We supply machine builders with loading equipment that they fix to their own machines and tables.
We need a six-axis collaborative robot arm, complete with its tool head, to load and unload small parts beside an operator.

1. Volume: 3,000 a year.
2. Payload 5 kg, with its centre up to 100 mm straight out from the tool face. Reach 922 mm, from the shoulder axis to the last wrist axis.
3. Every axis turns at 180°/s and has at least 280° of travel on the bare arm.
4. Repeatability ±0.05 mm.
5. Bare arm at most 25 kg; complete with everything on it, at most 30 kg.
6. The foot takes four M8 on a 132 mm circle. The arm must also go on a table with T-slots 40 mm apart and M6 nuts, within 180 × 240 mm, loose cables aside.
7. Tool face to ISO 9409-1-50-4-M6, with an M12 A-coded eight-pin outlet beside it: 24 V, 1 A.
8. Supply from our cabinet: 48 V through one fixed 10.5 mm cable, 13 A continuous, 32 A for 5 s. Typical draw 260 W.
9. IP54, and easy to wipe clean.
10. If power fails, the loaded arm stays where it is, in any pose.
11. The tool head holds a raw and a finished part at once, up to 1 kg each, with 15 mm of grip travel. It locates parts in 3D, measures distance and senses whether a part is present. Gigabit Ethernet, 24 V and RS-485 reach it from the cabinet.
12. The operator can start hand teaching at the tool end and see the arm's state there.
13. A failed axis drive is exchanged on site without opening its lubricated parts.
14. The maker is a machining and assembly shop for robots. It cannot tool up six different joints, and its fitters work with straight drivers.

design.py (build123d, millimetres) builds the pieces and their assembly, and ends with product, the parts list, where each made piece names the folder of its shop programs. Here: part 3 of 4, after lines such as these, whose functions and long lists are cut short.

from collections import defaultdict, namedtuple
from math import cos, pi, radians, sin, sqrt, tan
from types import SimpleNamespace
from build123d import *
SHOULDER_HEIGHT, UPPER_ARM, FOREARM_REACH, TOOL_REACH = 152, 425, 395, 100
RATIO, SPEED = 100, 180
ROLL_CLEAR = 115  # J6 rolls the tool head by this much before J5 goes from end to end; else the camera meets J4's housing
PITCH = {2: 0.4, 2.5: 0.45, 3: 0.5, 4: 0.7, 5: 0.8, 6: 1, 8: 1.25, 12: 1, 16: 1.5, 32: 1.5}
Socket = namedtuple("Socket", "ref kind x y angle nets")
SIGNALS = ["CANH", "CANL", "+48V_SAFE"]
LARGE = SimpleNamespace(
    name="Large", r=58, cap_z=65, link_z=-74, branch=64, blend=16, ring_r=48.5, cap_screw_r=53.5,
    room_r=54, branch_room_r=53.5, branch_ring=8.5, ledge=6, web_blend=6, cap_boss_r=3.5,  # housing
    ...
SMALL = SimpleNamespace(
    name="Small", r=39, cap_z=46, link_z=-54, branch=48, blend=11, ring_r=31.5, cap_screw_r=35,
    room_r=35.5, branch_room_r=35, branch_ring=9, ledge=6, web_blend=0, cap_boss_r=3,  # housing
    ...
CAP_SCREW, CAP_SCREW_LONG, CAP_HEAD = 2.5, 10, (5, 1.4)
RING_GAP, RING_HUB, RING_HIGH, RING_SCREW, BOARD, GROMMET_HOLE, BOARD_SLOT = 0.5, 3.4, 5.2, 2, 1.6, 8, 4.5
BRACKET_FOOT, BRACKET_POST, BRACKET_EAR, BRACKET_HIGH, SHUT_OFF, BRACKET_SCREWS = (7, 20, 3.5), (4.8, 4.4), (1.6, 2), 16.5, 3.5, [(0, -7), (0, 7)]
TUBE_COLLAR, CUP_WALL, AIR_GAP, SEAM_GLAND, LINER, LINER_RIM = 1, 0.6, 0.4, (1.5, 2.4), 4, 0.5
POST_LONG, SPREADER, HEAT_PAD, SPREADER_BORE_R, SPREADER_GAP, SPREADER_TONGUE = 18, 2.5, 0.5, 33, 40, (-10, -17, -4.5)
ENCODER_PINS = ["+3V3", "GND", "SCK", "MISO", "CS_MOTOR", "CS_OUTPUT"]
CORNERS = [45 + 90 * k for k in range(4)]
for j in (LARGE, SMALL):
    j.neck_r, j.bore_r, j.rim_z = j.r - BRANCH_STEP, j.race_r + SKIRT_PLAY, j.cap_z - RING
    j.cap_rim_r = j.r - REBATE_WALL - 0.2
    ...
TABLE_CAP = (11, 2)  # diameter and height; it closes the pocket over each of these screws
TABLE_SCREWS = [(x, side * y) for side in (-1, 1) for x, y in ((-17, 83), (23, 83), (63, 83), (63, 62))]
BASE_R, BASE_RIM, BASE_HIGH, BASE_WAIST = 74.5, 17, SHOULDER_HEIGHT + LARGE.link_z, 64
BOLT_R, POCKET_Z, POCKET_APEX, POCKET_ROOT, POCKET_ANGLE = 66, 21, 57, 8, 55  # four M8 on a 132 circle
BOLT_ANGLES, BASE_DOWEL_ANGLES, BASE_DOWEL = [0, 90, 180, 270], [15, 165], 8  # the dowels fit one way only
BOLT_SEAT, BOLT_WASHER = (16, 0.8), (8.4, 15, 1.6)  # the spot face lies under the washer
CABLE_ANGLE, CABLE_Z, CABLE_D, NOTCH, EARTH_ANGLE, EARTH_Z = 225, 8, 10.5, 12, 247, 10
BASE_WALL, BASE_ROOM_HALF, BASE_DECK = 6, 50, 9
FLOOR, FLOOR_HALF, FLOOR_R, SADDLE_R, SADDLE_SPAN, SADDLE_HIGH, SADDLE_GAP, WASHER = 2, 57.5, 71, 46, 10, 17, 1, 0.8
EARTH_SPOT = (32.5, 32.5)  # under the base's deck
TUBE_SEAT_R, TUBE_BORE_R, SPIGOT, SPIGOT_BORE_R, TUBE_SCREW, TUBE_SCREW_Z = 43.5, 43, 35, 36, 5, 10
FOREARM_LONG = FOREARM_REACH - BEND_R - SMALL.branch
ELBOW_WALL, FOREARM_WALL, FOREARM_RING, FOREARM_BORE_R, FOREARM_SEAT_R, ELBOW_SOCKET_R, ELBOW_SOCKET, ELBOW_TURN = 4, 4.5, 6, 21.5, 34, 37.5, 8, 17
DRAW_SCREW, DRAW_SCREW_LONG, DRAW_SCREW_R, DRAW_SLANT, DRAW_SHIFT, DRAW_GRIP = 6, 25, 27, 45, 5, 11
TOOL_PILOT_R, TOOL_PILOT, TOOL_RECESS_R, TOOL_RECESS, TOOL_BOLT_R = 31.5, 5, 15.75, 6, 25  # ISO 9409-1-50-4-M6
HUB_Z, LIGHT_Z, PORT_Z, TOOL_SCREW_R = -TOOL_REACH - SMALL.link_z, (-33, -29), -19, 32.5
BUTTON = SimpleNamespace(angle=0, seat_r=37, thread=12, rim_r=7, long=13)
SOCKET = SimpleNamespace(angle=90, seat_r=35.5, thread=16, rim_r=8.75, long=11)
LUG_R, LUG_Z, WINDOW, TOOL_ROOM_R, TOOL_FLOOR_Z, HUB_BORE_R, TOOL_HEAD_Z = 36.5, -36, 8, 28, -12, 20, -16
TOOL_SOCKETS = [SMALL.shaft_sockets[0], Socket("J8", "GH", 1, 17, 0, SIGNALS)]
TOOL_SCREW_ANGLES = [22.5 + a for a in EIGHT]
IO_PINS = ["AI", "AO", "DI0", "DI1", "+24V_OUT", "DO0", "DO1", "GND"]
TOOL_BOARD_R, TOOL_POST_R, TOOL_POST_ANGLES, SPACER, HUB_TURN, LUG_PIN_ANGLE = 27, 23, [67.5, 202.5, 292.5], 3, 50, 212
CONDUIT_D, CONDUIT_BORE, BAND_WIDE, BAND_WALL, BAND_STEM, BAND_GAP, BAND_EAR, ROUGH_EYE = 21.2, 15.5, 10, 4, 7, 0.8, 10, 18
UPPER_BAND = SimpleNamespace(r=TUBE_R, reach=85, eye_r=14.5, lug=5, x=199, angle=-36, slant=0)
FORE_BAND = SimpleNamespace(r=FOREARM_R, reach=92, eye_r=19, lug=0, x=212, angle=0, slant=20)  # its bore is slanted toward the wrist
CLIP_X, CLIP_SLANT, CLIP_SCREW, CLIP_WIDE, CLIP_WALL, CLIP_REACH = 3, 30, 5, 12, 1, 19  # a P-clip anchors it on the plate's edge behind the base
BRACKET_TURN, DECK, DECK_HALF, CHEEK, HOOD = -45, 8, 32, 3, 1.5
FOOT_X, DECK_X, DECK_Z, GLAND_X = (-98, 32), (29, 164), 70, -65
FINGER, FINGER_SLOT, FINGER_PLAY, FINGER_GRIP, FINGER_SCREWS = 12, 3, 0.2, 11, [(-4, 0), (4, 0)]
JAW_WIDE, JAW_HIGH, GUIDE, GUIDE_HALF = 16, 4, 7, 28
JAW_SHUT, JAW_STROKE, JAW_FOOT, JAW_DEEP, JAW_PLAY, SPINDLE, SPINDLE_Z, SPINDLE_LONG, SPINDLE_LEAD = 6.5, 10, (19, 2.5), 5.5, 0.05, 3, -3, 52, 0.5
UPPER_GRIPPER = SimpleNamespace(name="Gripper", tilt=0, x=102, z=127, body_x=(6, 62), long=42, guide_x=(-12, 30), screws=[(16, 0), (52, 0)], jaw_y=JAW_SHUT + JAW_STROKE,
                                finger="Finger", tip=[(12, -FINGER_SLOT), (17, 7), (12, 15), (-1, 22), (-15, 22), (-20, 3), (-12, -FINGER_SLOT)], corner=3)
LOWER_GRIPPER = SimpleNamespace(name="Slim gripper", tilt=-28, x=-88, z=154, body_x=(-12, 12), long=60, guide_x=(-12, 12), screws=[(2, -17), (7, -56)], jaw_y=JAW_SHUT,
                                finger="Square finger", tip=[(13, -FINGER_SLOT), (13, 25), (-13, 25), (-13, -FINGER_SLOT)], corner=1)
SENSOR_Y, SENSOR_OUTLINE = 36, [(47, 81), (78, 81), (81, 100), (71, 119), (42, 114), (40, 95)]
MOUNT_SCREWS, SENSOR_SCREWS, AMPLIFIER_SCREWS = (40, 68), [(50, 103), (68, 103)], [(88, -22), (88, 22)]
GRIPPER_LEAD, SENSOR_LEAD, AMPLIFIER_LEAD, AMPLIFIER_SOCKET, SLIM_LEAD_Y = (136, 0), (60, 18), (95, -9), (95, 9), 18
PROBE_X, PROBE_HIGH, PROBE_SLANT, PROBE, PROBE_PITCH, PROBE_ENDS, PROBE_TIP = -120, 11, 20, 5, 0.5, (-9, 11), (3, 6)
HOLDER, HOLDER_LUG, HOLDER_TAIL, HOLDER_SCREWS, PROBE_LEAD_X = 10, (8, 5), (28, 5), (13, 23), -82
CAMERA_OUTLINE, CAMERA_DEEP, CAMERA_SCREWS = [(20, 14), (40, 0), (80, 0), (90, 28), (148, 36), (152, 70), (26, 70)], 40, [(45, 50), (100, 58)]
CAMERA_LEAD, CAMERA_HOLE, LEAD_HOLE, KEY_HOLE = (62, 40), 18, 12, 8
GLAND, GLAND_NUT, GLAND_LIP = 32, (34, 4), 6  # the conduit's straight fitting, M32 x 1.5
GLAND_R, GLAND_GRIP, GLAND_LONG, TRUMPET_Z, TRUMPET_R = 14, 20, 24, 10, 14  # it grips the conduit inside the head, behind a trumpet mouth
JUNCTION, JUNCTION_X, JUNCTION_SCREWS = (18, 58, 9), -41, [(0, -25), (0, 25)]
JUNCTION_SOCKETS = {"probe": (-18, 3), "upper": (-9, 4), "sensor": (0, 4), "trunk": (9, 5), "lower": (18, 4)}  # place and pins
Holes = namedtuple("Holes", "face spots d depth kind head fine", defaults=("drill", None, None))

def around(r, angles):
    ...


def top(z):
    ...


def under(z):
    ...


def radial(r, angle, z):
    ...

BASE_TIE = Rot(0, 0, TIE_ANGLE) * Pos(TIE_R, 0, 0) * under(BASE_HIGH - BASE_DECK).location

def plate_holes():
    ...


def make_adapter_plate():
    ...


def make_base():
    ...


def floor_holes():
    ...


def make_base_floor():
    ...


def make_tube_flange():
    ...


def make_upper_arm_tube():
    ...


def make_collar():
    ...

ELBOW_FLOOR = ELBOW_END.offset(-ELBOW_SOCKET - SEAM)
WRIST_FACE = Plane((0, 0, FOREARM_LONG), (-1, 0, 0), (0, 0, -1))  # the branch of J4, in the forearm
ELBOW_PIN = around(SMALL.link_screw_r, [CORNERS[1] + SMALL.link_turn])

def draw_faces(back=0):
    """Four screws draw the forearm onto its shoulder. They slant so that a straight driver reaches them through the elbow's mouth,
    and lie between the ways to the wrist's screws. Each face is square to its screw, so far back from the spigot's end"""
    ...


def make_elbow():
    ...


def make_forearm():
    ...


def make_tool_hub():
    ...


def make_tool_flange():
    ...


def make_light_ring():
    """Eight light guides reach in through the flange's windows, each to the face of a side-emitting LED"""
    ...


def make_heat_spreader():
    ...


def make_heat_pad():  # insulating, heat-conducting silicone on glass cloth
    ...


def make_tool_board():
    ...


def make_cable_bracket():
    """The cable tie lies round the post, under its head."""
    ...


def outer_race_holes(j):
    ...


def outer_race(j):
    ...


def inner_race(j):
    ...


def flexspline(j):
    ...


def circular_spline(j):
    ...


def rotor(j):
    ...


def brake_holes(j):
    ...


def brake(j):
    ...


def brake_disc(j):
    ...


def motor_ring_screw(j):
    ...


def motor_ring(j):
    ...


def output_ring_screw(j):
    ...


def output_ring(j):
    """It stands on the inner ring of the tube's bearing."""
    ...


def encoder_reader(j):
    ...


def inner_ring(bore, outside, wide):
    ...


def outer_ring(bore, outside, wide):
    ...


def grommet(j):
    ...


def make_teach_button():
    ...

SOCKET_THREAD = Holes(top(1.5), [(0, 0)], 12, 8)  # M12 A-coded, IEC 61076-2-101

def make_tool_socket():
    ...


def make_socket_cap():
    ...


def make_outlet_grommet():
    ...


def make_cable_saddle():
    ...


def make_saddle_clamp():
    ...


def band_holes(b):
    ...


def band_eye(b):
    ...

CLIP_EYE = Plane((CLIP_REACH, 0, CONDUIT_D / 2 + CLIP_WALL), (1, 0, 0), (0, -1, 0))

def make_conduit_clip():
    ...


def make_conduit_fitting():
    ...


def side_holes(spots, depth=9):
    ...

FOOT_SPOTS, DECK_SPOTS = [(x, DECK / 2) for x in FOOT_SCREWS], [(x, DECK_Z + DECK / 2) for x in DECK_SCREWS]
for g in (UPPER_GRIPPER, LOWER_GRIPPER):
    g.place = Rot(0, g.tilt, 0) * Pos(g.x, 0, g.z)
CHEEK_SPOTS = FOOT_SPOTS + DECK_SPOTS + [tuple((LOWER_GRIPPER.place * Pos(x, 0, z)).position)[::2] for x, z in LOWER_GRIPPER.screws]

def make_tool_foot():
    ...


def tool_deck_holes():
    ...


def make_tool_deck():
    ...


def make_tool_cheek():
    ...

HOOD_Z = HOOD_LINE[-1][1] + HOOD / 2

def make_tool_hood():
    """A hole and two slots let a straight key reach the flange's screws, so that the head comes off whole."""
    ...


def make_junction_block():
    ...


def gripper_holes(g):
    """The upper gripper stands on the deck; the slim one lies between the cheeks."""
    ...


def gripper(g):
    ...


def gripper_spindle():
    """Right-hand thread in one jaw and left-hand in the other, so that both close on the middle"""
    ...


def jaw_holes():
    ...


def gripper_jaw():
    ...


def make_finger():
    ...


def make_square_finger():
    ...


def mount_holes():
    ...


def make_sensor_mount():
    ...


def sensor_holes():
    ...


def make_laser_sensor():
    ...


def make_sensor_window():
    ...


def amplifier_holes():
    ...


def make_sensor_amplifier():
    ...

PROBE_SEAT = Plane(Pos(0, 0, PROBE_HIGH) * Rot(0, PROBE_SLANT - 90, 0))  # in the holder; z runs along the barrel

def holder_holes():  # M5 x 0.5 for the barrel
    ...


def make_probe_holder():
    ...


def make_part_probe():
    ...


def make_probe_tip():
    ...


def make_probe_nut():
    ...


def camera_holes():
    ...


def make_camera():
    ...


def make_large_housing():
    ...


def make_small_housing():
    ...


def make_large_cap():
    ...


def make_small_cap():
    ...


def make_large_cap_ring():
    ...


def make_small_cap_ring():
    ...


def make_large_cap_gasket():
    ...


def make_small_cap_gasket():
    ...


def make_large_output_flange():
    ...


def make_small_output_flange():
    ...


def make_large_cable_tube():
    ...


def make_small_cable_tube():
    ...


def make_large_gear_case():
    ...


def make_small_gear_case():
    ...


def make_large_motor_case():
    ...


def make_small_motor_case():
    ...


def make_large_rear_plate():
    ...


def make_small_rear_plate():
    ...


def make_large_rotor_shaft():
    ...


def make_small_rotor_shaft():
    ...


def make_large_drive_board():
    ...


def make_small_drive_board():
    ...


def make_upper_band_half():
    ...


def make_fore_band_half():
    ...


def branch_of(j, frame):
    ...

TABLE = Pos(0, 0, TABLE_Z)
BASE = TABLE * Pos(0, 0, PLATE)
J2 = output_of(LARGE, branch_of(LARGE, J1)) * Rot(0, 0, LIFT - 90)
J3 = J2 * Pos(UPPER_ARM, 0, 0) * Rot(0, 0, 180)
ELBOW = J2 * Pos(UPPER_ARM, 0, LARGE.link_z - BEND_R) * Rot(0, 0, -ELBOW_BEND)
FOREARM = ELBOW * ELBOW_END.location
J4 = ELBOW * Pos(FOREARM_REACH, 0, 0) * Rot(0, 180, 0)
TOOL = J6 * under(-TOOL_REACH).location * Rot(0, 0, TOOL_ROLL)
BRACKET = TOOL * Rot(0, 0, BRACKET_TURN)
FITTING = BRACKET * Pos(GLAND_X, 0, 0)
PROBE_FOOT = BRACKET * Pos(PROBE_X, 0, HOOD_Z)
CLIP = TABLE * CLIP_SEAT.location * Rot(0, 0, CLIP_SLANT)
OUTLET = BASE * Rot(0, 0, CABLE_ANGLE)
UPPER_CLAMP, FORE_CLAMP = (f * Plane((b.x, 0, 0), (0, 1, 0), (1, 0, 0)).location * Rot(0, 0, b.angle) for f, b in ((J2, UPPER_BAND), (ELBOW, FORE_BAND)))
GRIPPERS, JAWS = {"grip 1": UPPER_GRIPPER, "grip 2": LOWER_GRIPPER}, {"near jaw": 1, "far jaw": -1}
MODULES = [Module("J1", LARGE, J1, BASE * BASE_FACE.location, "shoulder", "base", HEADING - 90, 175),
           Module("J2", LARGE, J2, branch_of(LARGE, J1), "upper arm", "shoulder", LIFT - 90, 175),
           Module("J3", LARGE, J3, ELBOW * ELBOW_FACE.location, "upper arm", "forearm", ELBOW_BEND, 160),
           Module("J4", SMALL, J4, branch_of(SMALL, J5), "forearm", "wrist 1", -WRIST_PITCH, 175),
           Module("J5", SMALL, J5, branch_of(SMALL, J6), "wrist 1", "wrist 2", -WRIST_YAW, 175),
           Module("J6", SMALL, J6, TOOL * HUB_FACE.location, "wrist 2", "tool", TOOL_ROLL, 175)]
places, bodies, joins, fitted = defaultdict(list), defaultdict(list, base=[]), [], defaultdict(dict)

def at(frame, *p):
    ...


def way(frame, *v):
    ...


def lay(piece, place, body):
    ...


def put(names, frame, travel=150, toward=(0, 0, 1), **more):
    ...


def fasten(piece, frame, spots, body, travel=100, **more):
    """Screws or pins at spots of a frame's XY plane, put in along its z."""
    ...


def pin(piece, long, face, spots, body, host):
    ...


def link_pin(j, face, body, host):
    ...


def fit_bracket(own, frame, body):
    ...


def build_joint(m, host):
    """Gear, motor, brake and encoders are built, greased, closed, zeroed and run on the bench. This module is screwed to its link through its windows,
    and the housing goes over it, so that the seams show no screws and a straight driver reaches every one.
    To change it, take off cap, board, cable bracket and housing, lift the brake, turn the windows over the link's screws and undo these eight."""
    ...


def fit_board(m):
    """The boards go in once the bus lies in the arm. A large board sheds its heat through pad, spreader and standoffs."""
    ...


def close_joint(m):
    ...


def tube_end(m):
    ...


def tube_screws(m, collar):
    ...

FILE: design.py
def build_arm():
    m1, m2, m3, m4, m5, m6 = MODULES
    outer = [{"put": [lay("Tool hub", TOOL, "tool")]}, pin("Dowel 3x8", SMALL.dowel_long, TOOL * Pos(0, 0, LUG_Z), around(TOOL_SCREW_R, [LUG_PIN_ANGLE]), "tool", "Tool hub-1"),
             *build_joint(m6, "Tool hub-1"), *build_joint(m5, fitted["J6"]["housing"]), *build_joint(m4, fitted["J5"]["housing"]),
             link_pin(SMALL, branch_of(SMALL, J4), "forearm", fitted["J4"]["housing"]), put(lay("Forearm", FOREARM, "forearm"), FOREARM, 30, (0, 0, -1)),
             fasten("Screw M3x14", FOREARM * WRIST_FACE.offset(FOREARM_RING).location, around(SMALL.link_screw_r, SMALL.link_angles), "forearm", FOREARM_LONG + 50),
             {"group": "elbow", "steps": [{"put": [lay("Elbow", ELBOW, "forearm")]}, pin("Dowel 5x10", LARGE.dowel_long, ELBOW * ELBOW_FLOOR.location, ELBOW_PIN, "forearm", "Elbow-1")]},
             put("@elbow", FOREARM, 50, (0, 0, -1)),
             *(fasten(f"Screw M{DRAW_SCREW}x{DRAW_SCREW_LONG}", FOREARM * face.location, [(0, 0)], "forearm", 150) for face in draw_faces(DRAW_GRIP))]
    # No link is bonded. At 9 kN each, the elbow's screws press the forearm's shoulder home with 25 kN; it would lift at 490 Nm, and J3 puts 178 on it.
    # Each end of the upper arm tube sits on a 35 mm spigot with twelve countersunk M5, which carry 0.8 kN each at J2's peak of 204 Nm.
    arm = [{"put": [lay("Base", BASE, "base")]}, *fit_bracket(fitted["base"], BASE * BASE_TIE, "base"),
           *build_joint(m1, "Base-1"), *build_joint(m2, fitted["J1"]["housing"]), *tube_end(m2)]
    outer += [*build_joint(m3, "Elbow-1"), *tube_end(m3)]
    along = branch_of(LARGE, J2)
    arm += [put(lay("Collar", along, "upper arm"), along), put(lay("Upper arm tube", along * Pos(0, 0, LARGE.flange), "upper arm"), along), *tube_screws(m2, "Collar-1"),
            put(lay("Collar", branch_of(LARGE, J3), "upper arm"), along), {"group": "outer arm", "steps": outer}, put("@outer arm", along, 60), *tube_screws(m3, "Collar-2")]

    board, posts, floor = TOOL * Pos(0, 0, LUG_Z + SPACER), around(TOOL_POST_R, TOOL_POST_ANGLES), BASE * under(0).location
    button, port = (TOOL * radial(p.seat_r, p.angle, PORT_Z).location for p in (BUTTON, SOCKET))
    saddle = OUTLET * Pos(SADDLE_R, 0, FLOOR)
    earths = [BASE * Pos(*EARTH_SPOT) * under(BASE_HIGH - BASE_DECK).location, BASE * radial(BASE_R - 1, EARTH_ANGLE, EARTH_Z).location]
    joins.append(["Light ring-1", "Tool hub-1", "glue"])
    return arm + [
        *(step for m in MODULES for step in fit_board(m)),
        fasten("Board spacer", TOOL * Pos(0, 0, LUG_Z), posts, "tool"), put(lay("Tool board", board, "tool"), TOOL), put(lay("Small grommet", board, "tool"), TOOL, 30),
        fasten("Screw M2.5x10", board * Pos(0, 0, BOARD), posts, "tool"), put(lay("Light ring", TOOL, "tool"), TOOL),
        {"group": "tool flange", "steps": [{"put": [lay("Tool flange", TOOL, "tool")]}, put(lay("Teach button", button, "tool"), button), put(lay("Tool socket", port, "tool"), port),
                                           put(lay("Socket cap", port, "tool"), port)]},
        put("@tool flange", TOOL), fasten("Screw M3x25", TOOL * Pos(0, 0, TOOL_HEAD_Z), around(TOOL_SCREW_R, TOOL_SCREW_ANGLES), "tool"),
        {"group": "base floor", "steps": [{"put": [lay("Base floor", BASE, "base")]}, put(lay("Cable saddle", saddle, "base"), BASE),
                                          fasten("Saddle screw", floor, floor_holes()[1].spots, "base"), put(lay("Saddle clamp", saddle, "base"), BASE),
                                          fasten("Nut M3", saddle * Pos(0, 0, SADDLE_HIGH), [(0, -SADDLE_SPAN), (0, SADDLE_SPAN)], "base")]},
        *(fasten(piece, face * Pos(0, 0, z), [(0, 0)], "base") for face in earths for piece, z in (("Earth washer", 0), ("Earth screw", WASHER))),
        put(lay("Outlet grommet", OUTLET, "base"), floor, 30), put("@base floor", floor), fasten("Floor screw", floor, floor_holes()[0].spots, "base"),
        *(step for m in MODULES for step in close_joint(m))]


def build_band(piece, b, frame, body):
    holes, halves = band_holes(b), [lay(piece, frame * Rot(a, 0, 0), body) for a in (0, 180)]
    return [put(halves[0], frame, 50, (0, 1, 0)), put(halves[1], frame, 50, (0, -1, 0)), fasten("Screw M3x20", frame * holes.face.location, holes.spots, body, 30),
            fasten("Nut M3", frame * Rot(180, 0, 0) * holes.face.location, holes.spots, body, 30)]


def jaw_frame(g, hand):
    return BRACKET * g.place * Pos(0, hand * g.jaw_y, 0)


def lay_gripper(grip):
    g = GRIPPERS[grip]
    return [lay(g.name, BRACKET * g.place, "tool"), lay(f"{g.name} spindle", BRACKET * g.place, f"{grip} spindle"),
            *(lay(f"{g.name} jaw", jaw_frame(g, hand), f"{grip} {jaw}") for jaw, hand in JAWS.items())]

def build_tools():
    f, back, across, barrel = BRACKET, (0, 0, -1), (0, 1, 0), PROBE_FOOT * PROBE_SEAT.location
    cheeks = [lay("Tool cheek", f * Pos(0, y, 0) * Plane.XZ.location, "tool") for y in (-DECK_HALF, DECK_HALF + CHEEK)]
    joins.extend(["Tool hood-1", cheek, "weld"] for cheek in cheeks)
    sides = lambda spots: [fasten("Cheek screw", f * h.face.offset(CHEEK).location, h.spots, "tool", 30) for h in side_holes(spots)]
    sensor = [{"put": [lay("Sensor mount", f, "tool")]}, put([lay(piece, f, "tool") for piece in ("Laser sensor", "Sensor window")], f, 30, across),
              fasten("Screw M3x25", f * mount_holes()[1].face.location, SENSOR_SCREWS, "tool")]
    deck = [{"put": [lay("Tool deck", f, "tool")]}, put(lay("Sensor amplifier", f, "tool"), f), put(lay_gripper("grip 1"), f),
            {"group": "sensor", "steps": sensor}, put("@sensor", f), fasten("Screw M4x16", f * under(DECK_Z).location, tool_deck_holes()[0].spots, "tool")]
    head = [{"put": cheeks[:1]}, put(lay("Tool hood", f, "tool"), f, 30, across), put(cheeks[1], f, 30, across),
            put(lay("Probe holder", PROBE_FOOT, "tool"), f), fasten("Screw M3x6", PROBE_FOOT * under(-HOOD).location, holder_holes()[0].spots, "tool"),
            put([lay(piece, barrel, "tool") for piece in ("Part probe", "Probe tip")], barrel, 30),
            fasten("Probe nut", barrel * Pos(0, 0, HOLDER_LUG[0] / 2), [(0, 0)], "tool", 20),
            put(lay("Small grommet", f * Pos(PROBE_LEAD_X, 0, HOOD_Z - BOARD), "tool"), f, 30), {"group": "deck", "steps": deck}, put("@deck", f),
            put(lay_gripper("grip 2"), f * LOWER_GRIPPER.place, 50, (-1, 0, 0)), *sides(CHEEK_SPOTS[len(FOOT_SPOTS):]),
            put(lay("Camera", f * Pos(0, DECK_HALF + CHEEK, 0), "tool"), f, 30, across),
            fasten("Cheek screw", f * Pos(0, DECK_HALF, 0) * Plane.XZ.location, CAMERA_SCREWS, "tool", path=[way(f, 0, -20, 0), way(f, 0, 0, -80)])]
    steps = [{"group": "tool foot", "steps": [{"put": [lay("Tool foot", f, "tool")]}, pin("Dowel 6x10", 10, TOOL * under(0).location, around(TOOL_BOLT_R, [0]), "tool", "Tool foot-1"),
                                              put(lay("Conduit fitting", FITTING, "tool"), f, 30, back)]},
             put("@tool foot", f),
             fasten("Screw M6x14", TOOL * Pos(0, 0, DECK), around(TOOL_BOLT_R, CORNERS), "tool"),
             put(lay("Junction block", f * Pos(JUNCTION_X, 0, DECK), "tool"), f), fasten("Screw M3x16", f * Pos(JUNCTION_X, 0, DECK + JUNCTION[2]), JUNCTION_SCREWS, "tool"),
             {"group": "tool head", "steps": head}, put("@tool head", f), *sides(FOOT_SPOTS)]
    for grip, g in GRIPPERS.items():
        for jaw, hand in JAWS.items():
            seat, body = jaw_frame(g, hand) * Pos(0, 0, JAW_HIGH), f"{grip} {jaw}"
            steps += [put(lay(g.finger, seat, body), seat, 40), fasten("Screw M3x16", seat * Pos(0, 0, FINGER_GRIP), FINGER_SCREWS, body, 40)]
    return steps


def build_all():
    arm, seat = build_arm(), POCKET_Z - BOLT_SEAT[1]
    return [{"put": [lay("Adapter plate", TABLE, "base")]}, fasten("Table screw", BASE * Pos(0, 0, -plate_holes()[2].head[1]), TABLE_SCREWS, "base"),
            pin("Table cap", 2 * TABLE_CAP[1], BASE, TABLE_SCREWS, "base", "Adapter plate-1"),
            pin("Dowel 8x16", 2 * BASE_DOWEL, BASE, around(BOLT_R, BASE_DOWEL_ANGLES), "base", "Adapter plate-1"),
            {"group": "arm", "steps": arm}, put("@arm", BASE, 40),
            *({"put": [lay(piece, BASE * Pos(x, y, z), "base")], "path": [[0, 0, 37], [x, y, 0]]}
              for x, y in around(BOLT_R, BOLT_ANGLES) for piece, z in (("Base washer", seat), ("Screw M8x35", seat + BOLT_WASHER[2]))),
            *build_tools(), *build_band("Upper band half", UPPER_BAND, UPPER_CLAMP, "upper arm"), *build_band("Fore band half", FORE_BAND, FORE_CLAMP, "forearm"),
            put(lay("Conduit clip", CLIP, "base"), CLIP, 30), fasten(f"Screw M{CLIP_SCREW}x12", CLIP * Pos(0, 0, 2 * CLIP_WALL), [(0, 0)], "base", 30)]


# ---------------------------------------------------------------- wiring
# Rails: 48 V from the control box by the base cable: 13 A without end and 32 A for 5 s, after which its electronic fuse opens; the box has the braking chopper.
#   A large joint draws 15.6 A at rated torque and full speed, which its travel ends within 2 s, and 23 A at its peak; the controller keeps the sum under 32 A.
#   The rail runs from drive board to drive board through the hollow shafts, and ends on the tool board.
#   Up to J3 it has two AWG18 pairs, each with its XT30 (15 A without end, 30 A for a minute): 6.5 A a contact, and 16 A at the peak.
#   Each socket at a shaft has a slow fuse: 15 A on the large boards, also for the AWG16 to J4 (6 A with the whole wrist at its rating),
#   and 5 A for each AWG20 in the wrist (4.3 A at most). The tool board has 2 A, its socket 1.5 A, and each brake 0.5 A.
#   +48V_SAFE, 0.63 A, comes from the box's two-channel safety relay and 1 A fuse on a wire of its own. It alone feeds the six brakes, and no bridge runs without it;
#   a back-driven motor cannot feed it. The stop button has the motors brake the arm (stop category 1); then this wire and the rail are cut, and the brakes fall in.
#   Each drive board makes 3.3 V, 0.6 A; the tool board makes 24 V, 1.5 A for its socket, 5 V for the light ring and 3.3 V.
#   The outer conduit brings 24 V, 2 A and RS-485 for the grippers and the sensor's amplifier, which feeds its head, a line from the part probe
#   to an input of the control box, and Gigabit Ethernet with power for the camera.
# On each drive board: motor and its thermistor at J5 (three half bridges), brake at J4 (Q7 and Q8 in series, read back), both encoders at J3. Teach button: tool board J3.
# The bus is of fine-stranded robot wire, with no sleeve, so that each wire twists by itself in the shafts; CANH and CANL are a twisted pair from plug to plug.
# Each hop is a finished harness, laid as its two links are joined, and it parts at the board. Its plugs pass a shaft one after the other, the signal plug first:
#   XT30 (11.4 over the corners) in the 14 mm bore, Nano-Fit (7.2) and JST GH (6.5) in the 7.5 mm bore.
COLOURS = {"+48V": "red", "+48V_BRAKE": "red", "+48V_SAFE": "orange", "+24V": "red", "+24V_OUT": "red", "+3V3": "orange", "GND": "black", "CANH": "yellow", "CANL": "green", "U": "brown", "V": "grey", "W": "blue", "BRAKE": "blue",
           "SCK": "white", "MISO": "yellow", "CS_MOTOR": "green", "CS_OUTPUT": "violet", "AI": "white", "AO": "brown", "DI0": "green", "DI1": "yellow",
           "DO0": "grey", "DO1": "blue", "TEACH": "white", "WINDING": "white", "A": "white", "B": "green", "PART": "yellow", "HEAD_A": "white", "HEAD_B": "green"}
TOOL_NETS, PROBE_NETS, HEAD_NETS = ["+24V", "GND", "A", "B"], ["+24V", "GND", "PART"], ["+24V", "GND", "HEAD_A", "HEAD_B"]
TRUNK = {"+24V": 1.2, "GND": 1.2, "A": 0.05, "B": 0.05, "PART": 0.01}  # amps
CONTACT_AMPS = 8.5  # Micro-Fit 3.0 on AWG18
LEADS = {"Large": dict(motor=72, brake=26, encoder=22, J1=23, J6=23, J8=23, J2=46, J7=46, J9=60),
         "Small": dict(motor=70, brake=28, encoder=25, J1=30, J8=26, J2=27, J9=28), "Tool": dict(J1=30, J8=28)}  # free lengths
PLUG_LONG = {"XT30": 10, "Nano-Fit": 7, "GH": 3.5}
HOPS = {"J1": (195, 13, 18, "@J1 module"), "J2": (167, 13, 18, "@J2 module"), "J3": (380, 13, 18, "@outer arm"), "J4": (547, 6, 16, "@J3 module"),
        "J5": (118, 4.3, 20, "@J4 module"), "J6": (118, 2.6, 20, "@J5 module"), "tool": (99.5, 1, 20, "@J6 module")}  # free length, amps, AWG, step


def socket_of(m, ref, **more):
    return {"board": fitted[m.name]["drive board"], "ref": ref, **more}


def lead_of(copy, frame, spot, out, row, pitch=1.2, by="lead"):
    return {"on": copy, "by": by, "at": at(frame, *spot), "out": way(frame, *out), "row": way(frame, *row), "pitch": pitch}


def straight(nets, size, amps, a="a", b="b"):
    return [[net, f"{a}.{k}", f"{b}.{k}", f"AWG{size} PTFE {COLOURS[net]}", amps] for k, net in enumerate(nets, 1)]


def bus_wires(near, far, amps, size):
    """From plug to plug; where there are two pairs, they share the current."""
    wires = []
    for a, b in zip(near, far):
        for k, names in enumerate(zip(a.nets, b.nets), 1):
            gauge, load = (26, 0.05 if "CAN" in names[0] else 0.63) if a.nets is SIGNALS else (size, amps / (len(near) - 1))
            wires.append([">".join(dict.fromkeys(names)), f"a{a.ref}.{k}", f"b{b.ref}.{k}", f"AWG{gauge} PTFE flex {COLOURS.get(names[0], 'red')}", load])
    return wires


def pigtail(name, after, a, b, long, frame, points, wires, **cover):
    return {"name": name, "after": after, "ends": {"a": a, "b": b}, "runs": [{"via": ["a", long, *(at(frame, *p) for p in points), "b"], **cover}], "wires": wires}


def motor_lead(m):
    """A large motor is plugged in over the board's rim; a small one under its board."""
    j, f, own = m.j, m.frame * Rot(0, 0, m.j.lead_angle), fitted[m.name]
    gap, level = (j.case_r + j.room_r) / 2, j.stack_z[1] + j.winding - 1
    if j is LARGE:
        plug, size, amps = socket_of(m, "J5", out=way(m.frame, 0, 1, 0), after=own["grommet"], amps=CONTACT_AMPS, keyed="by its place: no other lead reaches it"), 18, 6.5
        points = [(gap, 0, j.plate_z), (gap + 1, 0, j.board_z), (gap - 6, 3, j.board_z + 7)]
    else:
        plug, size, amps = socket_of(m, "J5", out=way(f, 0, 0, -1)), 22, 2.5
        points = [(gap, -3, level - 2), (gap, 2, level - 11), (gap - 3, 14, level - 7), (gap - 3, 14, level + 7), (gap - 3, 5, level + 12)]
    wires = [power if power[0] in ("U", "V", "W") else sense for power, sense in zip(straight(j.motor_pins, size, amps), straight(j.motor_pins, 28, 0.01))]
    return pigtail(f"{m.name} motor", own["stator"], lead_of(own["stator"], f, (j.stator_r - 1.5, 0, level), (1, 0, 0), (0, 1, 0), 1), plug, LEADS[j.name]["motor"], f, points, wires)


def unit_leads(m):
    j, f, own, long, over = m.j, m.frame, fitted[m.name], LEADS[m.j.name], m.j.board_z + BOARD
    return [motor_lead(m),
            pigtail(f"{m.name} brake", own["grommet"], lead_of(own["brake"], f, (0, -j.brake_r, j.brake_z + j.brake - 3), (0, -1, 0), (1, 0, 0)),
                    socket_of(m, "J4"), long["brake"], f, [(0, -j.notch_r - 4, over - 4)], straight(["+48V_BRAKE", "BRAKE"], 28, 0.1)),
            pigtail(f"{m.name} encoders", own["grommet"], lead_of(own["encoder reader"], f, (0, j.brake_r, j.reader_z - 3), (0, 1, 0), (-1, 0, 0), 1),
                    socket_of(m, "J3"), long["encoder"], f, [(0, j.notch_r + 4, over - 3)], straight(ENCODER_PINS, 30, 0.06))]


# One end of a hop: the hold, and for each plug its socket, its end and the way from it to the hold.
Tail = namedtuple("Tail", "socket end via")
IN_PARALLEL = "like sockets are in parallel"


def tails(board, sockets, long, frame, after, toward):
    """frame lies on the board; each tail leaves its plug and rises toward the hold."""
    out = []
    for s in sockets:
        plug = Pos(s.x, s.y) * Rot(0, 0, s.angle)
        x, y, _ = (plug * Pos(PLUG_LONG[s.kind] + 4, 0)).position
        out.append(Tail(s, {"board": board, "ref": s.ref, "out": way(frame * plug, 1, 0, 0), "after": after, "keyed": IN_PARALLEL},
                        [long[s.ref], at(frame, (x + toward) / 2, y / 2, 8)]))
    return out


def by_shaft(sockets, long, frame, board, grommet):
    return ({"by": grommet, "at": at(frame, 0, 0, BOARD / 2), "along": way(frame), "after": grommet},
            tails(board, sockets, long, frame * Pos(0, 0, BOARD), grommet, 0))


def shaft_end(m):
    return by_shaft(m.j.shaft_sockets, LEADS[m.j.name], m.frame * Pos(0, 0, m.j.board_z), fitted[m.name]["drive board"], fitted[m.name]["grommet"])


def tied(bracket, frame, side=1):
    # The cable is tied to the bracket before the bracket goes in.
    return {"tie": bracket, "at": at(frame, side * (BRACKET_FOOT[0] / 2 + 2.2), 0, BRACKET_HIGH - 4), "along": way(frame)}


def branch_end(m):
    j, f, own = m.j, m.frame, fitted[m.name]
    return (tied(own["bracket"], f * Pos(j.bracket_x, 0, j.plate_z)),
            tails(own["drive board"], j.branch_sockets, LEADS[j.name], f * Pos(0, 0, j.board_z + BOARD), own["grommet"], j.case_r + 2))


def hop(to, near, far, points=()):
    long, amps, size, after = HOPS[to]
    count = min(len(near[1]), len(far[1]))
    sides = {"a": near[1][-count:], "b": far[1][-count:]}
    runs = [["a hold", long, *points, "b hold"], *([end + t.socket.ref, *t.via, f"{end} hold"] for end, plugs in sides.items() for t in plugs)]
    return {"name": f"Bus to {to}", "after": after, "ends": {end + t.socket.ref: t.end for end, plugs in sides.items() for t in plugs},
            "holds": {"a hold": near[0], "b hold": far[0]}, "runs": [{"via": via, "cover": "twisted"} for via in runs],
            "wires": bus_wires(*([t.socket for t in plugs] for plugs in sides.values()), amps, size)}


def mouth(m, past=3):
    return at(m.frame, 0, 0, m.j.link_z - m.j.pilot - past)


def down_tube(m):
    return [*(at(m.frame, 0, 0, z) for z in (0, m.j.mouth_z / 2, m.j.mouth_z)), mouth(m)]


# The base cable is fixed in its notch, and plugs in at the control box. Inside the base it parts from the arm's bus at three plug pairs, which lie on the floor.
BASE_PLUGS = [Socket("X1", "XT30", -14, -12, 90, ["GND", "+48V"]), Socket("X2", "XT30", -28, -12, 90, ["GND", "+48V"]), Socket("X3", "JST SM 3", 0, -12, 90, SIGNALS)]
BASE_PLUG_Z, BASE_TAILS = FLOOR + 3.3, {"X1": (85, 80), "X2": (95, 85), "X3": (70, 75)}  # free lengths from the jacket, and to the tie


def base_plug(s, side, **more):
    return {"on": "Base floor-1", "by": s.kind, "at": at(OUTLET, s.x, s.y, BASE_PLUG_Z), "out": way(OUTLET * Rot(0, 0, s.angle), side, 0, 0), "row": way(OUTLET, 1, 0, 0),
            "keyed": IN_PARALLEL, "after": "@base floor", **more}


def base_end():
    return (tied(fitted["base"]["bracket"], BASE * BASE_TIE, -1),
            [Tail(s, base_plug(s, 1, mates=f"Base cable.{s.ref}"), [BASE_TAILS[s.ref][1], at(OUTLET, s.x / 2, 26, 18)]) for s in BASE_PLUGS])


def base_cable():
    """It is laid in its saddle and clamped with the floor off, and plugged and earthed as the floor goes on."""
    sizes = {"CANH": (0.14, 0.05), "CANL": (0.14, 0.05), "+48V_SAFE": (0.25, 0.63), "PE": (1.5, 0)}
    pins = [*((net, f"{s.ref}.{k}") for s in BASE_PLUGS for k, net in enumerate(s.nets, 1)), ("PE", "earth.1")]  # the screen's drain is crimped in with PE
    cores = [(net, str(k), pin, COLOURS.get(net, "green-yellow"), *sizes.get(net, (1, 6.5))) for k, (net, pin) in enumerate(pins, 1)]
    return {"name": "Base cable", "after": "Saddle screw-1",
            "ends": {"box": {"by": "open", "at": at(OUTLET, BASE_R + 60, 0, CABLE_Z), "out": way(OUTLET, -1, 0, 0)},
                     "a": {"by": "strip", "at": at(OUTLET, SADDLE_R - 12, 0, CABLE_Z), "along": way(OUTLET, -1, 0, 0)}, **{s.ref: base_plug(s, -1) for s in BASE_PLUGS},
                     "earth": {"on": "Earth screw-1", "by": "ring M4", "at": at(BASE, *EARTH_SPOT, BASE_HIGH - BASE_DECK), "out": way(BASE, -1, 0, 0), "row": [0, 0, -1],
                               "after": "Earth screw-1"}},
            "holds": {"saddle": {"by": "Saddle clamp-1", "at": at(OUTLET, SADDLE_R, 0, CABLE_Z), "along": way(OUTLET, -1, 0, 0), "after": "Saddle clamp-1"}},
            "runs": [["box", 88, "saddle", 12, "a"], *(["a", BASE_TAILS[s.ref][0], at(OUTLET, 15, -25, 14), at(OUTLET, s.x + 6, s.y - 24, 14), s.ref] for s in BASE_PLUGS),
                     ["a", 170, at(OUTLET, 12, -12, 30), at(BASE, -30, 32, 40), at(BASE, -5, 35, 60), "earth"]],
            "cables": [{"kind": "4x1 + 1x1.5 + 1x0.25 + 2x0.14 screened robot cable", "d": CABLE_D, "from": "box", "to": "a",
                        "cores": [[net, k, k, f"{colour} {size} mm2", amps] for net, k, _, colour, size, amps in cores]}],
            "wires": [[net, f"a.{k}", pin, f"{size} mm2 flex {colour}", amps] for net, k, pin, colour, size, amps in cores]}


def junction_socket(name):
    y, pins = JUNCTION_SOCKETS[name]
    return {**lead_of("Junction block-1", BRACKET, (JUNCTION_X, y, DECK + JUNCTION[2]), (0, 0, 1), (1, 0, 0), 2.5, f"JST XH {pins}"), "keyed": IN_PARALLEL}


def tool_lead(end, socket, nets, amps, long, points, tape=None, size=24):
    """From its socket in the junction block to a unit; the long ones are taped to the foot on the way."""
    f = BRACKET
    holds = {"tape": {"by": "tape", "on": "Tool foot-1", "at": at(f, 5, tape, DECK + 1.5), "along": way(f, 1, 0, 0)}} if tape else {}
    via = [*([66, at(f, -30, (tape + JUNCTION_SOCKETS[socket][0]) / 2, 32), "tape"] if tape else []), long, *(at(f, *p) for p in points)]
    return {"name": f"Lead of {end['on']}", "after": "Junction block-1", "wires": straight(nets, size, amps), "holds": holds,
            "ends": {"a": end, "b": {**junction_socket(socket), "fitted_in_place": socket != "lower"}}, "runs": [{"via": ["b", *via, "a"], "cover": "sleeve"}]}


def tool_leads():
    f, slim, z = BRACKET, LOWER_GRIPPER, DECK_Z + DECK
    below = lambda copy, spot, z=z, **more: lead_of(copy, f, (*spot, z), (0, 0, -1), (1, 0, 0), **{"pitch": 1, **more})
    behind = lambda copy, frame, y, z: lead_of(copy, frame, (0, y, z), (0, 0, -1), (0, 1, 0), 1)
    return [tool_lead(below("Gripper-1", GRIPPER_LEAD), "upper", TOOL_NETS, 0.5, 180, [(40, -22, 20), (90, -24, 50), (GRIPPER_LEAD[0] - 12, -8, 58)], -14),
            tool_lead(below("Sensor amplifier-1", AMPLIFIER_LEAD), "sensor", TOOL_NETS, 0.1, 150, [(32, -10, 20), (40, -14, 52), (AMPLIFIER_LEAD[0] - 12, -12, 56)], -9),
            tool_lead(behind("Slim gripper-1", f * slim.place * Pos(6, 0, 0), SLIM_LEAD_Y, -GUIDE - slim.long), "lower", TOOL_NETS, 0.5, 120, [(-92, 20, 26), (-76, 22, 52), (-50, 22, 48)]),
            tool_lead(behind("Part probe-1", PROBE_FOOT * PROBE_SEAT.location, 0, PROBE_ENDS[0]), "probe", PROBE_NETS, 0.02, 170,
                      [(PROBE_LEAD_X - 8, 0, HOOD_Z + 8), (PROBE_LEAD_X, 0, HOOD_Z), (PROBE_LEAD_X, 0, HOOD_Z - 8), (-98, -14, 72), (-84, -22, 56), (-52, -22, 50)], size=28),
            pigtail("Lead of Laser sensor-1", "@sensor", below("Laser sensor-1", SENSOR_LEAD, SENSOR_OUTLINE[0][1]), below("Sensor amplifier-1", AMPLIFIER_SOCKET, pitch=2, by="JST PH 4"),
                    70, f, [((SENSOR_LEAD[0] + AMPLIFIER_SOCKET[0]) / 2, 14, 54)], straight(HEAD_NETS, 26, 0.05), cover="sleeve")]


def dress_pack():
    # The conduit comes up through the table from the control box and is anchored on the plate; a loop behind the base pays out for J1 and J2
    # The loop at the wrist has the slack that J4 to J6 need until the tool head meets the arm
    table = [at(TABLE, *p) for p in ((-95, 145, 25), (-40, 210, 90), (-35, 205, 125), (50, 50, 120))]
    shoulder = [at(J2, *p) for p in ((-68, -30, -30), (-66, 30, -20), (-20, 70, -12), (76, 85, -30))]
    elbow = [at(J2, *p) for p in ((290, 130, -90), (360, 125, -125), (425, 90, -170), (480, 10, -180), (545, -70, -150))]
    wrist = [at(ELBOW, *p) for p in ((295, 110, 75), (280, 125, 80), (255, 45, 110), (195, -25, 55), (310, -25, 75), (455, -70, 160))]
    eye = lambda piece, frame, b: {"by": piece, "at": at(frame, b.reach, 0, 0), "along": way(frame * band_eye(b)), "after": piece}
    f, anchor, (cx, cz) = BRACKET, CLIP * CLIP_EYE.location, CAMERA_LEAD
    # Both cables run through the fitting unbroken; they are drawn in from the tool's end, and part at junction block and camera.
    return {"name": "Dress pack", "after": "Junction block-1",
            "ends": {"box": {"by": "open", "at": at(anchor, 0, 0, -25), "out": way(anchor)}, "tools": junction_socket("trunk"),
                     "cores": {"by": "strip", "body": "tool", "at": at(f, GLAND_X, 1, 48), "along": way(f)},
                     "camera": {**lead_of("Camera-1", f, (cx, DECK_HALF + CHEEK, cz), (0, -1, 0), (0, 0, 1), by="M12 8"), "exit": way(f, -1, 0, 0), "after": "Finger-1"}},  # angled, X-coded
            "holds": {"anchor": {"by": "Conduit clip-1", "at": at(anchor, 0, 0, 0), "along": way(anchor), "after": "Conduit clip-1"},
                      "upper": eye("Upper band half-1", UPPER_CLAMP, UPPER_BAND), "fore": eye("Fore band half-1", FORE_CLAMP, FORE_BAND),
                      "fitting": {"by": "Conduit fitting-1", "at": at(FITTING, 0, 0, GLAND_GRIP), "along": way(f)},
                      "fork": {"at": at(FITTING, 0, 0, GLAND_GRIP + 8), "along": way(f), "body": "tool"}},
            "runs": [{"via": ["box", 25, "anchor", 960, *table, *shoulder, "upper", 545, *elbow, "fore", 775, *wrist, "fitting"], "cover": f"conduit {CONDUIT_BORE}"},
                     ["fitting", 8, "fork"], ["fork", 20, "cores", 65, at(f, -55, 6, 59), "tools"],
                     ["fork", 148, at(f, -48, -6, 54), at(f, -10, 6, 52), "camera"]],
            "cables": [{"kind": "5x0.34 screened robot cable", "d": 6.2, "from": "box", "to": "cores",
                        "cores": [[net, str(k), str(k), COLOURS[net], amps] for k, (net, amps) in enumerate(TRUNK.items(), 1)]},
                       {"kind": "Cat6 robot cable", "d": 6, "from": "box", "to": "camera", "amps": 0.3}],
            "wires": [[net, f"cores.{k}", f"tools.{k}", f"0.34 mm2 flex {COLOURS[net]}", amps] for k, (net, amps) in enumerate(TRUNK.items(), 1)]}


def wiring():
    m1, m2, m3, m4, m5, m6 = MODULES
    on_tool = lambda ref, **more: {"board": "Tool board-1", "ref": ref, **more}
    behind = lambda copy, p, pitch: lead_of(copy, TOOL * Rot(0, 0, p.angle), (p.seat_r - p.long, 0, PORT_Z), (-1, 0, 0), (0, 1, 0), pitch)
    tool = by_shaft(TOOL_SOCKETS, LEADS["Tool"], TOOL * Pos(0, 0, LUG_Z + SPACER), "Tool board-1", "Small grommet-4")
    return [base_cable(), *(lead for m in MODULES for lead in unit_leads(m)),
            hop("J1", base_end(), shaft_end(m1), [mouth(m1, 12)]),
            hop("J2", branch_end(m1), shaft_end(m2), [mouth(m2)]),
            hop("J3", branch_end(m2), branch_end(m3), [at(J2, x, 0, 0) for x in (90, UPPER_ARM - 90)]),
            hop("J4", shaft_end(m3), branch_end(m4), [mouth(m3, 20), at(FOREARM, 0, 0, 0), at(FOREARM, 0, 0, FOREARM_LONG)]),
            hop("J5", shaft_end(m4), branch_end(m5), down_tube(m4)),
            hop("J6", shaft_end(m5), branch_end(m6), down_tube(m5)),
            hop("tool", shaft_end(m6), tool),
            pigtail("Tool socket leads", "Light ring-1", behind("Tool socket-1", SOCKET, 1),
                    on_tool("J2"), 61, TOOL, [(-2, 12, -16), (-5, -6, -15), (-10, -11, -15)], straight(IO_PINS, 26, 1.5)),
            pigtail("Teach button leads", "Light ring-1", behind("Teach button-1", BUTTON, 1.2),
                    on_tool("J3"), 57, TOOL, [(16, 5, -15), (7, 7, -14), (6, -4, -15)], straight(["TEACH", "GND"], 28, 0.01)),
            *tool_leads(), dress_pack()]


# ---------------------------------------------------------------- parts list
WHITE, RED, BARE = "#e9e7e1 paint", "#d8301f plastic", "aluminium"


def threads(*patterns):
    return [{"male": False, "d": h.d, "pitch": PITCH[h.d], "from": at(h.face.location, *p, 0), "to": at(h.face.location, *p, -h.depth)} for h in patterns for p in h.spots]


def stud(d, long, start=0, fine=None):
    return [{"male": True, "d": d, "pitch": fine or PITCH[d], "from": [0, 0, start], "to": [0, 0, long]}]


def made(material, finish, *names):
    return {name: {"folder": name.lower().replace(" ", "_"), "material": material, "finish": finish} for name in names}


def bought(what, finish, material, grams, **more):
    return {"bought": what, "finish": finish, "material": material, "grams": grams, **more}


def module_pieces(j):
    g, steel, named = j.grams, "bearing steel 100Cr6", lambda *names: [f"{j.name} {name}" for name in names]
    gear = f"strain wave reducer, high-torque cup component set, size {j.gear}, {RATIO}:1"
    race = f"sealed crossed roller bearing {2 * j.race_bore_r}x{2 * j.race_r}x{j.race_z[1] - j.race_z[0]}, rings drilled to order"
    holder = f"spring-applied ring brake 48 V 5 W {j.holding} Nm with hand release"
    motor = f"frameless servo motor {2 * j.stator_r:g} mm, {j.motor}, with thermistor"
    units = {
        "flexspline": bought(gear, "steel", "alloy steel 42CrMo4", g["flex"]), "circular spline": bought(gear, "blackened steel", "ductile iron", g["spline"]),
        "wave generator": bought(gear, "steel", steel, g["wave"]), "output bearing inner": bought(race, "steel", steel, g["inner"]),
        "output bearing outer": bought(race, "steel", steel, g["outer"], threads=threads(*outer_race_holes(j))),
        "stator": bought(motor, "copper", "electrical steel M270-35A", g["stator"]),
        "rotor": bought(motor, "steel", "steel C45", g["rotor"]),
        "brake": bought(holder, "blackened steel", "mild steel S235", g["brake"], threads=threads(*brake_holes(j))), "brake disc": bought(holder, "brass", "steel C45", g["disc"]),
        "motor encoder ring": bought(f"magnetic code ring {2 * j.track_r[1]} mm on a steel hub", "dark grey plastic", "stainless steel 420", g["ring"],
                                     threads=threads(motor_ring_screw(j))),
        "output encoder ring": bought(f"magnetic code ring {2 * j.track_r[0]} mm, absolute", "dark grey plastic", "stainless steel 420", g["ring"] / 2,
                                      threads=threads(output_ring_screw(j))),
        "encoder reader": bought(f"dual magnetic encoder reader {2 * j.brake_r} mm, 20 bit, 3.3 V 0.2 W", "green plastic", "PBT-GF30", g["reader"]),
        "shaft seal": bought("radial shaft seal {}x{}x{} NBR".format(*j.seal), "black rubber", "rubber NBR", j.seal[2] - 1),
        "grommet": bought(f"slit rubber grommet for a {GROMMET_HOLE} mm hole, bore {j.grommet}", "black rubber", "silicone", 0.2),
        "tube seal": bought("radial shaft seal {}x{}x{} NBR".format(*j.tube_seal), "black rubber", "rubber NBR", j.tube_seal[1] / 5),
        "seam seal": bought("rotary lip seal, PTFE-faced NBR, for a {:g} bore and a {} x {} gland".format(2 * j.bore_r, *SEAM_GLAND), "black rubber", "rubber NBR", j.r / 60),
        "tube liner": bought(f"flanged polymer bush {2 * j.tube_bore_r:g}x{2 * j.liner_r:g}x{LINER}", "white plastic", "acetal (POM)", j.tube_bore_r / 20),
        "wave spring": bought(f"wave spring washer for a {j.bearing[1]} mm bearing, free height 1.5", "steel", "spring steel", j.bearing[1] / 100, flexible=True),
        "standoff": bought(f"hex standoff M{j.post}x{POST_LONG}, male-female", BARE, "aluminium 6061-T6", j.post_flats / 4,
                           threads=stud(j.post, -j.post_stud) + threads(Holes(top(POST_LONG), [(0, 0)], j.post, 7)))}
    for place, number, (bore, outside, wide) in (("front", f"{j.bearing_name}-2Z", j.bearing), ("rear", f"{j.bearing_name}-2Z", j.bearing), ("tube", f"{j.guide_name}-2RS", j.guide)):
        for ring in ("inner", "outer"):
            units[f"{place} bearing {ring}"] = bought(f"thin-section ball bearing {number} {bore}x{outside}x{wide}", "steel", steel, round((outside ** 2 - bore ** 2) * wide / 480))
    return {**made("aluminium A356", WHITE, *named("housing")), **made("PC-ABS", "#e9e7e1 plastic", *named("cap")), **made("PBT-GF30", RED, *named("cap ring")),
            **made("foam", "black rubber", *named("cap gasket")), **made("steel C45", "steel", *named("rotor shaft")), **made("FR4", "green", *named("drive board")),
            **made("aluminium 6061-T6", BARE, *named("output flange", "gear case", "motor case", "rear plate")), **made("stainless steel 420", "steel", *named("cable tube")),
            **{f"{j.name} {name}": unit for name, unit in units.items()}}


def gripper_pieces(g, kind, grams):
    unit = f"{kind} 24 V 12 W, {2 * JAW_STROKE} mm stroke, 50 N, with a self-locking right- and left-hand lead screw"
    return {g.name: bought(unit, "black paint", "aluminium 6061-T6", grams, threads=threads(*gripper_holes(g))), f"{g.name} spindle": bought(unit, "steel", "steel C45", 3),
            f"{g.name} jaw": bought(unit, "blackened steel", "steel C45", 12, threads=threads(jaw_holes()))}

def parts_list():
    sensor, probe = "laser distance sensor head 24 V 1 W", "photoelectric proximity sensor M5 x 0.5, PNP, 24 V 0.4 W"
    return {
        **made("aluminium A356", WHITE, "Base", "Elbow", "Forearm"), **made("aluminium 6061-T6", WHITE, "Upper arm tube"), **made("TPU", "#77777c plastic", "Collar"),
        **made("aluminium 6061-T6", BARE, "Adapter plate", "Tube flange", "Tool hub", "Tool flange", "Upper band half", "Fore band half", "Tool foot", "Tool deck"),
        **made("aluminium 6061-T6", WHITE, "Sensor mount"), **made("aluminium 6061-T6", "black paint", "Probe holder"),
        **made("aluminium 5052-H32", "#b9bab6 paint", "Tool cheek", "Tool hood"), **made("galvanised steel DX51D", "zinc steel", "Base floor"),
        **made("PC", "#b9c8ff plastic", "Light ring"), **made("PA6", "black plastic", "Cable bracket"), **made("acetal (POM)", "#d6d0b4 plastic", "Finger", "Square finger"),
        **made("aluminium 1050-H14", BARE, "Heat spreader"), **made("silicone", "grey rubber", "Heat pad"),
        **made("FR4", "green", "Tool board"), **module_pieces(LARGE), **module_pieces(SMALL),
        "Outlet grommet": bought(f"slit slide-in grommet for a {NOTCH} mm notch and {CABLE_D} mm cable", "black rubber", "rubber NBR", 0.7),
        "Board spacer": bought(f"nylon spacer 2.7x5x{SPACER}", "white plastic", "PA6", 0.05),
        "Cable saddle": bought("bed of a two-part clamp for 10 to 11 mm cable", "black plastic", "PA6", 1),
        "Saddle clamp": bought("bridge of a two-part clamp for 10 to 11 mm cable", "black plastic", "PA6", 2.2),
        "Teach button": bought("M12 flat push button 24 V 0.1 A with leads", "steel", "stainless steel 304", 7, threads=stud(BUTTON.thread, -BUTTON.long)),
        "Tool socket": bought("M12 A-coded 8-pin panel socket 30 V 2 A with leads, M16 x 1.5 mounting thread", "steel", "brass C360", 14,
                              threads=stud(SOCKET.thread, -SOCKET.long) + threads(SOCKET_THREAD)),
        "Socket cap": bought("screw plug for an M12 socket", "black plastic", "PA6", 0.7, threads=[{**threads(SOCKET_THREAD._replace(depth=6))[0], "male": True}]),
        "Conduit clip": bought(f"P-clip DIN 3016 for 21 mm conduit, {CLIP_WIDE} wide", "zinc steel", "mild steel S235", 10),
        "Conduit fitting": bought("straight swivel fitting with trumpet mouth for 21 mm corrugated conduit, M32 x 1.5", "#8b8d8a plastic", "PA6", 11, threads=stud(GLAND, DECK)),
        "Junction block": bought("five-way junction block for 24 V 3 A and RS-485, JST XH sockets", "black plastic", "PA6", 9),
        "Table cap": bought("press-in cap {}x{} for a counterbored M6 screw".format(*TABLE_CAP), "black plastic", "acetal (POM)", 0.3),
        "Base washer": bought("hardened washer {}x{}x{}, small series".format(*BOLT_WASHER), "blackened steel", "steel C45", 1.5),
        **gripper_pieces(UPPER_GRIPPER, "parallel servo gripper", 330), **gripper_pieces(LOWER_GRIPPER, "slim parallel servo gripper", 240),
        "Laser sensor": bought(sensor, "#a7a49f paint", "aluminium 6061-T6", 85, threads=threads(*sensor_holes())), "Sensor window": bought(sensor, "#26262a plastic", "acrylic", 0.3),
        "Sensor amplifier": bought("amplifier for a laser distance sensor, RS-485, 24 V 1 W", BARE, "aluminium 6061-T6", 90, threads=threads(*amplifier_holes())),
        "Part probe": bought(probe, "blackened steel", "stainless steel 304", 3, threads=stud(PROBE, PROBE_ENDS[1] - PROBE_TIP[0], PROBE_ENDS[0], PROBE_PITCH)),
        "Probe tip": bought(probe, "chrome", "stainless steel 304", 0.3),
        "Probe nut": {"bought": f"ISO4035 M{PROBE}x{PROBE_PITCH}", "finish": "blackened steel"},
        "Camera": bought("3D camera, Gigabit Ethernet with power, 48 V 12 W", "black paint", "aluminium 6061-T6", 420, threads=threads(*camera_holes())),
        "Cap screw": {"bought": f"ISO7380 M{CAP_SCREW}x{CAP_SCREW_LONG}", "finish": "zinc steel"},
        "Tube screw": {"bought": f"ISO10642 M{TUBE_SCREW}x12"}, "Floor screw": {"bought": "ISO10642 M3x8"},
        "Cheek screw": {"bought": "ISO7380 M4x10", "finish": "zinc steel"}, "Table screw": {"bought": "ISO4762 M6x14"},
        "Earth screw": {"bought": "ISO4762 M4x8", "finish": "zinc steel"}, "Earth washer": {"bought": "ISO7089 M4"}, "Nut M3": {"bought": "ISO10511 M3"}, "Saddle screw": {"bought": "ISO10642 M3x25"},
        **{name: {"bought": name.replace(kind, standard)} for kind, standard in (("Screw", "ISO4762"), ("Set screw", "ISO4026"), ("Dowel", "ISO2338"))
           for name in places if name.startswith(kind)},
        "Screw M8x35": {"bought": "ISO4762 M8x35", "finish": "blackened steel"}}


def axes():
    """Joints, couples and drives. The housings of J1 and J2 turn about their outputs; the others turn the next link."""
    # J1 to J3: 2.1 Nm x 100 at two thirds efficiency gives 140 Nm, which the high-torque size 25 gear bears as its average; its peak is 204.
    # J4 to J6: the motor gives 21 Nm, but the high-torque size 14 gear bears 14 as its average, and 36 at its peak.
    # The ranges are the bare arm's; the controller keeps tools, links and table apart.
    joints, couples, drives = [], [], []
    for m in MODULES:
        own, rides, spin = fitted[m.name], m.name in ("J1", "J2"), f"{m.name} rotor"
        line = {"type": "hinge", "at": at(m.frame, 0, 0, m.j.race_z[0]), "axis": way(m.frame, 0, 0, 1 if rides else -1)}
        on, moves = (m.driven, m.body) if rides else (m.body, m.driven)
        joints += [{"name": m.name, "on": on, "moves": moves, "range": [-m.half - m.angle, m.half - m.angle], **line}, {"name": spin, "on": m.body, "moves": spin, **line}]
        couples.append({"follows": spin, "drive": m.name, "ratio": RATIO if rides else -RATIO, "between": [own["wave generator"], own["flexspline"]], "unit": True})
        drives.append({"joint": m.name, "by": [own["stator"], own["rotor"]], "rated": m.j.rated, "peak": m.j.peak, "speed": SPEED, "brake": True})
    next(joint for joint in joints if joint["name"] == "J5")["after"] = {"J6": ROLL_CLEAR}
    for grip, g in GRIPPERS.items():  # a jaw closes toward the plus end of its range
        f, shut, spindle, screw = BRACKET * g.place, g.jaw_y - JAW_SHUT, f"{grip} spindle", f"{g.name} spindle-1"
        for name, (jaw, hand) in zip((grip, f"{grip} far jaw"), JAWS.items()):
            joints.append({"name": name, "type": "slide", "on": "tool", "moves": f"{grip} {jaw}", "at": at(jaw_frame(g, hand), 0, 0, SPINDLE_Z), "axis": way(f, 0, -hand, 0),
                           "range": [shut - JAW_STROKE, shut]})
        joints.append({"name": spindle, "type": "hinge", "on": "tool", "moves": spindle, "at": at(f, 0, 0, SPINDLE_Z), "axis": way(f, 0, 1, 0)})
        couples += [{"follows": spindle, "drive": grip, "ratio": 360 / SPINDLE_LEAD, "between": [screw, f"{g.name} jaw-1"], "unit": True},
                    {"follows": f"{grip} far jaw", "drive": spindle, "ratio": SPINDLE_LEAD / 360, "between": [f"{g.name} jaw-2", screw], "unit": True, "left": True}]
        drives.append({"joint": grip, "by": [f"{g.name}-1", f"{g.name} jaw-1"], "rated": 50, "peak": 50, "speed": 30, "brake": True})  # its screw locks itself
    return {"joints": joints, "couples": couples, "drives": drives}


def copies(piece, shape):
    return [place * shape for place in places[piece]]


def move(seconds, *angles):
    return {"move": {m.name: a for m, a in zip(MODULES, angles)}, "seconds": seconds}


if __name__ == "__main__":
    order = build_all()
    assembly = Compound(children=[
        *copies("Adapter plate", make_adapter_plate()),  # Adapter plate
        *copies("Base", make_base()),  # Base
        *copies("Base floor", make_base_floor()),  # Base floor
        *copies("Cable bracket", make_cable_bracket()),  # Cable bracket
        *copies("Cable saddle", make_cable_saddle()),  # Cable saddle
        *copies("Camera", make_camera()),  # Camera
        *copies("Collar", make_collar()),  # Collar
        *copies("Conduit clip", make_conduit_clip()),  # Conduit clip
        *copies("Conduit fitting", make_conduit_fitting()),  # Conduit fitting
        *copies("Elbow", make_elbow()),  # Elbow
        *copies("Finger", make_finger()),  # Finger
        *copies("Fore band half", make_fore_band_half()),  # Fore band half
        *copies("Forearm", make_forearm()),  # Forearm
        *copies("Gripper", gripper(UPPER_GRIPPER)),  # Gripper
        *copies("Gripper jaw", gripper_jaw()),  # Gripper jaw
        *copies("Gripper spindle", gripper_spindle()),  # Gripper spindle
        *copies("Heat pad", make_heat_pad()),  # Heat pad
        *copies("Heat spreader", make_heat_spreader()),  # Heat spreader
        *copies("Junction block", make_junction_block()),  # Junction block
        *copies("Large cable tube", make_large_cable_tube()),  # Large cable tube
        *copies("Large cap", make_large_cap()),  # Large cap
        *copies("Large cap gasket", make_large_cap_gasket()),  # Large cap gasket
        *copies("Large cap ring", make_large_cap_ring()),  # Large cap ring
        *copies("Large drive board", make_large_drive_board()),  # Large drive board
        *copies("Large gear case", make_large_gear_case()),  # Large gear case
        *copies("Large housing", make_large_housing()),  # Large housing
        *copies("Large motor case", make_large_motor_case()),  # Large motor case
        *copies("Large output flange", make_large_output_flange()),  # Large output flange
        *copies("Large rear plate", make_large_rear_plate()),  # Large rear plate
        *copies("Large rotor shaft", make_large_rotor_shaft()),  # Large rotor shaft
        *copies("Laser sensor", make_laser_sensor()),  # Laser sensor
        *copies("Light ring", make_light_ring()),  # Light ring
        *copies("Outlet grommet", make_outlet_grommet()),  # Outlet grommet
        *copies("Part probe", make_part_probe()),  # Part probe
        *copies("Probe holder", make_probe_holder()),  # Probe holder
        *copies("Probe nut", make_probe_nut()),  # Probe nut
        *copies("Probe tip", make_probe_tip()),  # Probe tip
        *copies("Saddle clamp", make_saddle_clamp()),  # Saddle clamp
        *copies("Sensor amplifier", make_sensor_amplifier()),  # Sensor amplifier
        *copies("Sensor mount", make_sensor_mount()),  # Sensor mount
        *copies("Sensor window", make_sensor_window()),  # Sensor window
        *copies("Slim gripper", gripper(LOWER_GRIPPER)),  # Slim gripper
        *copies("Slim gripper jaw", gripper_jaw()),  # Slim gripper jaw
        *copies("Slim gripper spindle", gripper_spindle()),  # Slim gripper spindle
        *copies("Small cable tube", make_small_cable_tube()),  # Small cable tube
        *copies("Small cap", make_small_cap()),  # Small cap
        *copies("Small cap gasket", make_small_cap_gasket()),  # Small cap gasket
        *copies("Small cap ring", make_small_cap_ring()),  # Small cap ring
        *copies("Small drive board", make_small_drive_board()),  # Small drive board
        *copies("Small gear case", make_small_gear_case()),  # Small gear case
        *copies("Small housing", make_small_housing()),  # Small housing
        *copies("Small motor case", make_small_motor_case()),  # Small motor case
        *copies("Small output flange", make_small_output_flange()),  # Small output flange
        *copies("Small rear plate", make_small_rear_plate()),  # Small rear plate
        *copies("Small rotor shaft", make_small_rotor_shaft()),  # Small rotor shaft
        *copies("Socket cap", make_socket_cap()),  # Socket cap
        *copies("Square finger", make_square_finger()),  # Square finger
        *copies("Teach button", make_teach_button()),  # Teach button
        *copies("Tool board", make_tool_board()),  # Tool board
        *copies("Tool cheek", make_tool_cheek()),  # Tool cheek
        *copies("Tool deck", make_tool_deck()),  # Tool deck
        *copies("Tool flange", make_tool_flange()),  # Tool flange
        *copies("Tool foot", make_tool_foot()),  # Tool foot
        *copies("Tool hood", make_tool_hood()),  # Tool hood
        *copies("Tool hub", make_tool_hub()),  # Tool hub
        *copies("Tool socket", make_tool_socket()),  # Tool socket
        *copies("Tube flange", make_tube_flange()),  # Tube flange
        *copies("Upper arm tube", make_upper_arm_tube()),  # Upper arm tube
        *copies("Upper band half", make_upper_band_half()),  # Upper band half
        *copies("Large brake", brake(LARGE)),  # Large brake
        *copies("Large brake disc", brake_disc(LARGE)),  # Large brake disc
        *copies("Large circular spline", circular_spline(LARGE)),  # Large circular spline
        *copies("Large encoder reader", encoder_reader(LARGE)),  # Large encoder reader
        *copies("Large flexspline", flexspline(LARGE)),  # Large flexspline
        *copies("Large front bearing inner", inner_ring(*LARGE.bearing)),  # Large front bearing inner
        *copies("Large front bearing outer", outer_ring(*LARGE.bearing)),  # Large front bearing outer
        *copies("Large grommet", grommet(LARGE)),  # Large grommet
        *copies("Large motor encoder ring", motor_ring(LARGE)),  # Large motor encoder ring
        *copies("Large output bearing inner", inner_race(LARGE)),  # Large output bearing inner
        *copies("Large output bearing outer", outer_race(LARGE)),  # Large output bearing outer
        *copies("Large output encoder ring", output_ring(LARGE)),  # Large output encoder ring
        *copies("Large rear bearing inner", inner_ring(*LARGE.bearing)),  # Large rear bearing inner
        *copies("Large rear bearing outer", outer_ring(*LARGE.bearing)),  # Large rear bearing outer
        *copies("Large rotor", rotor(LARGE)),  # Large rotor
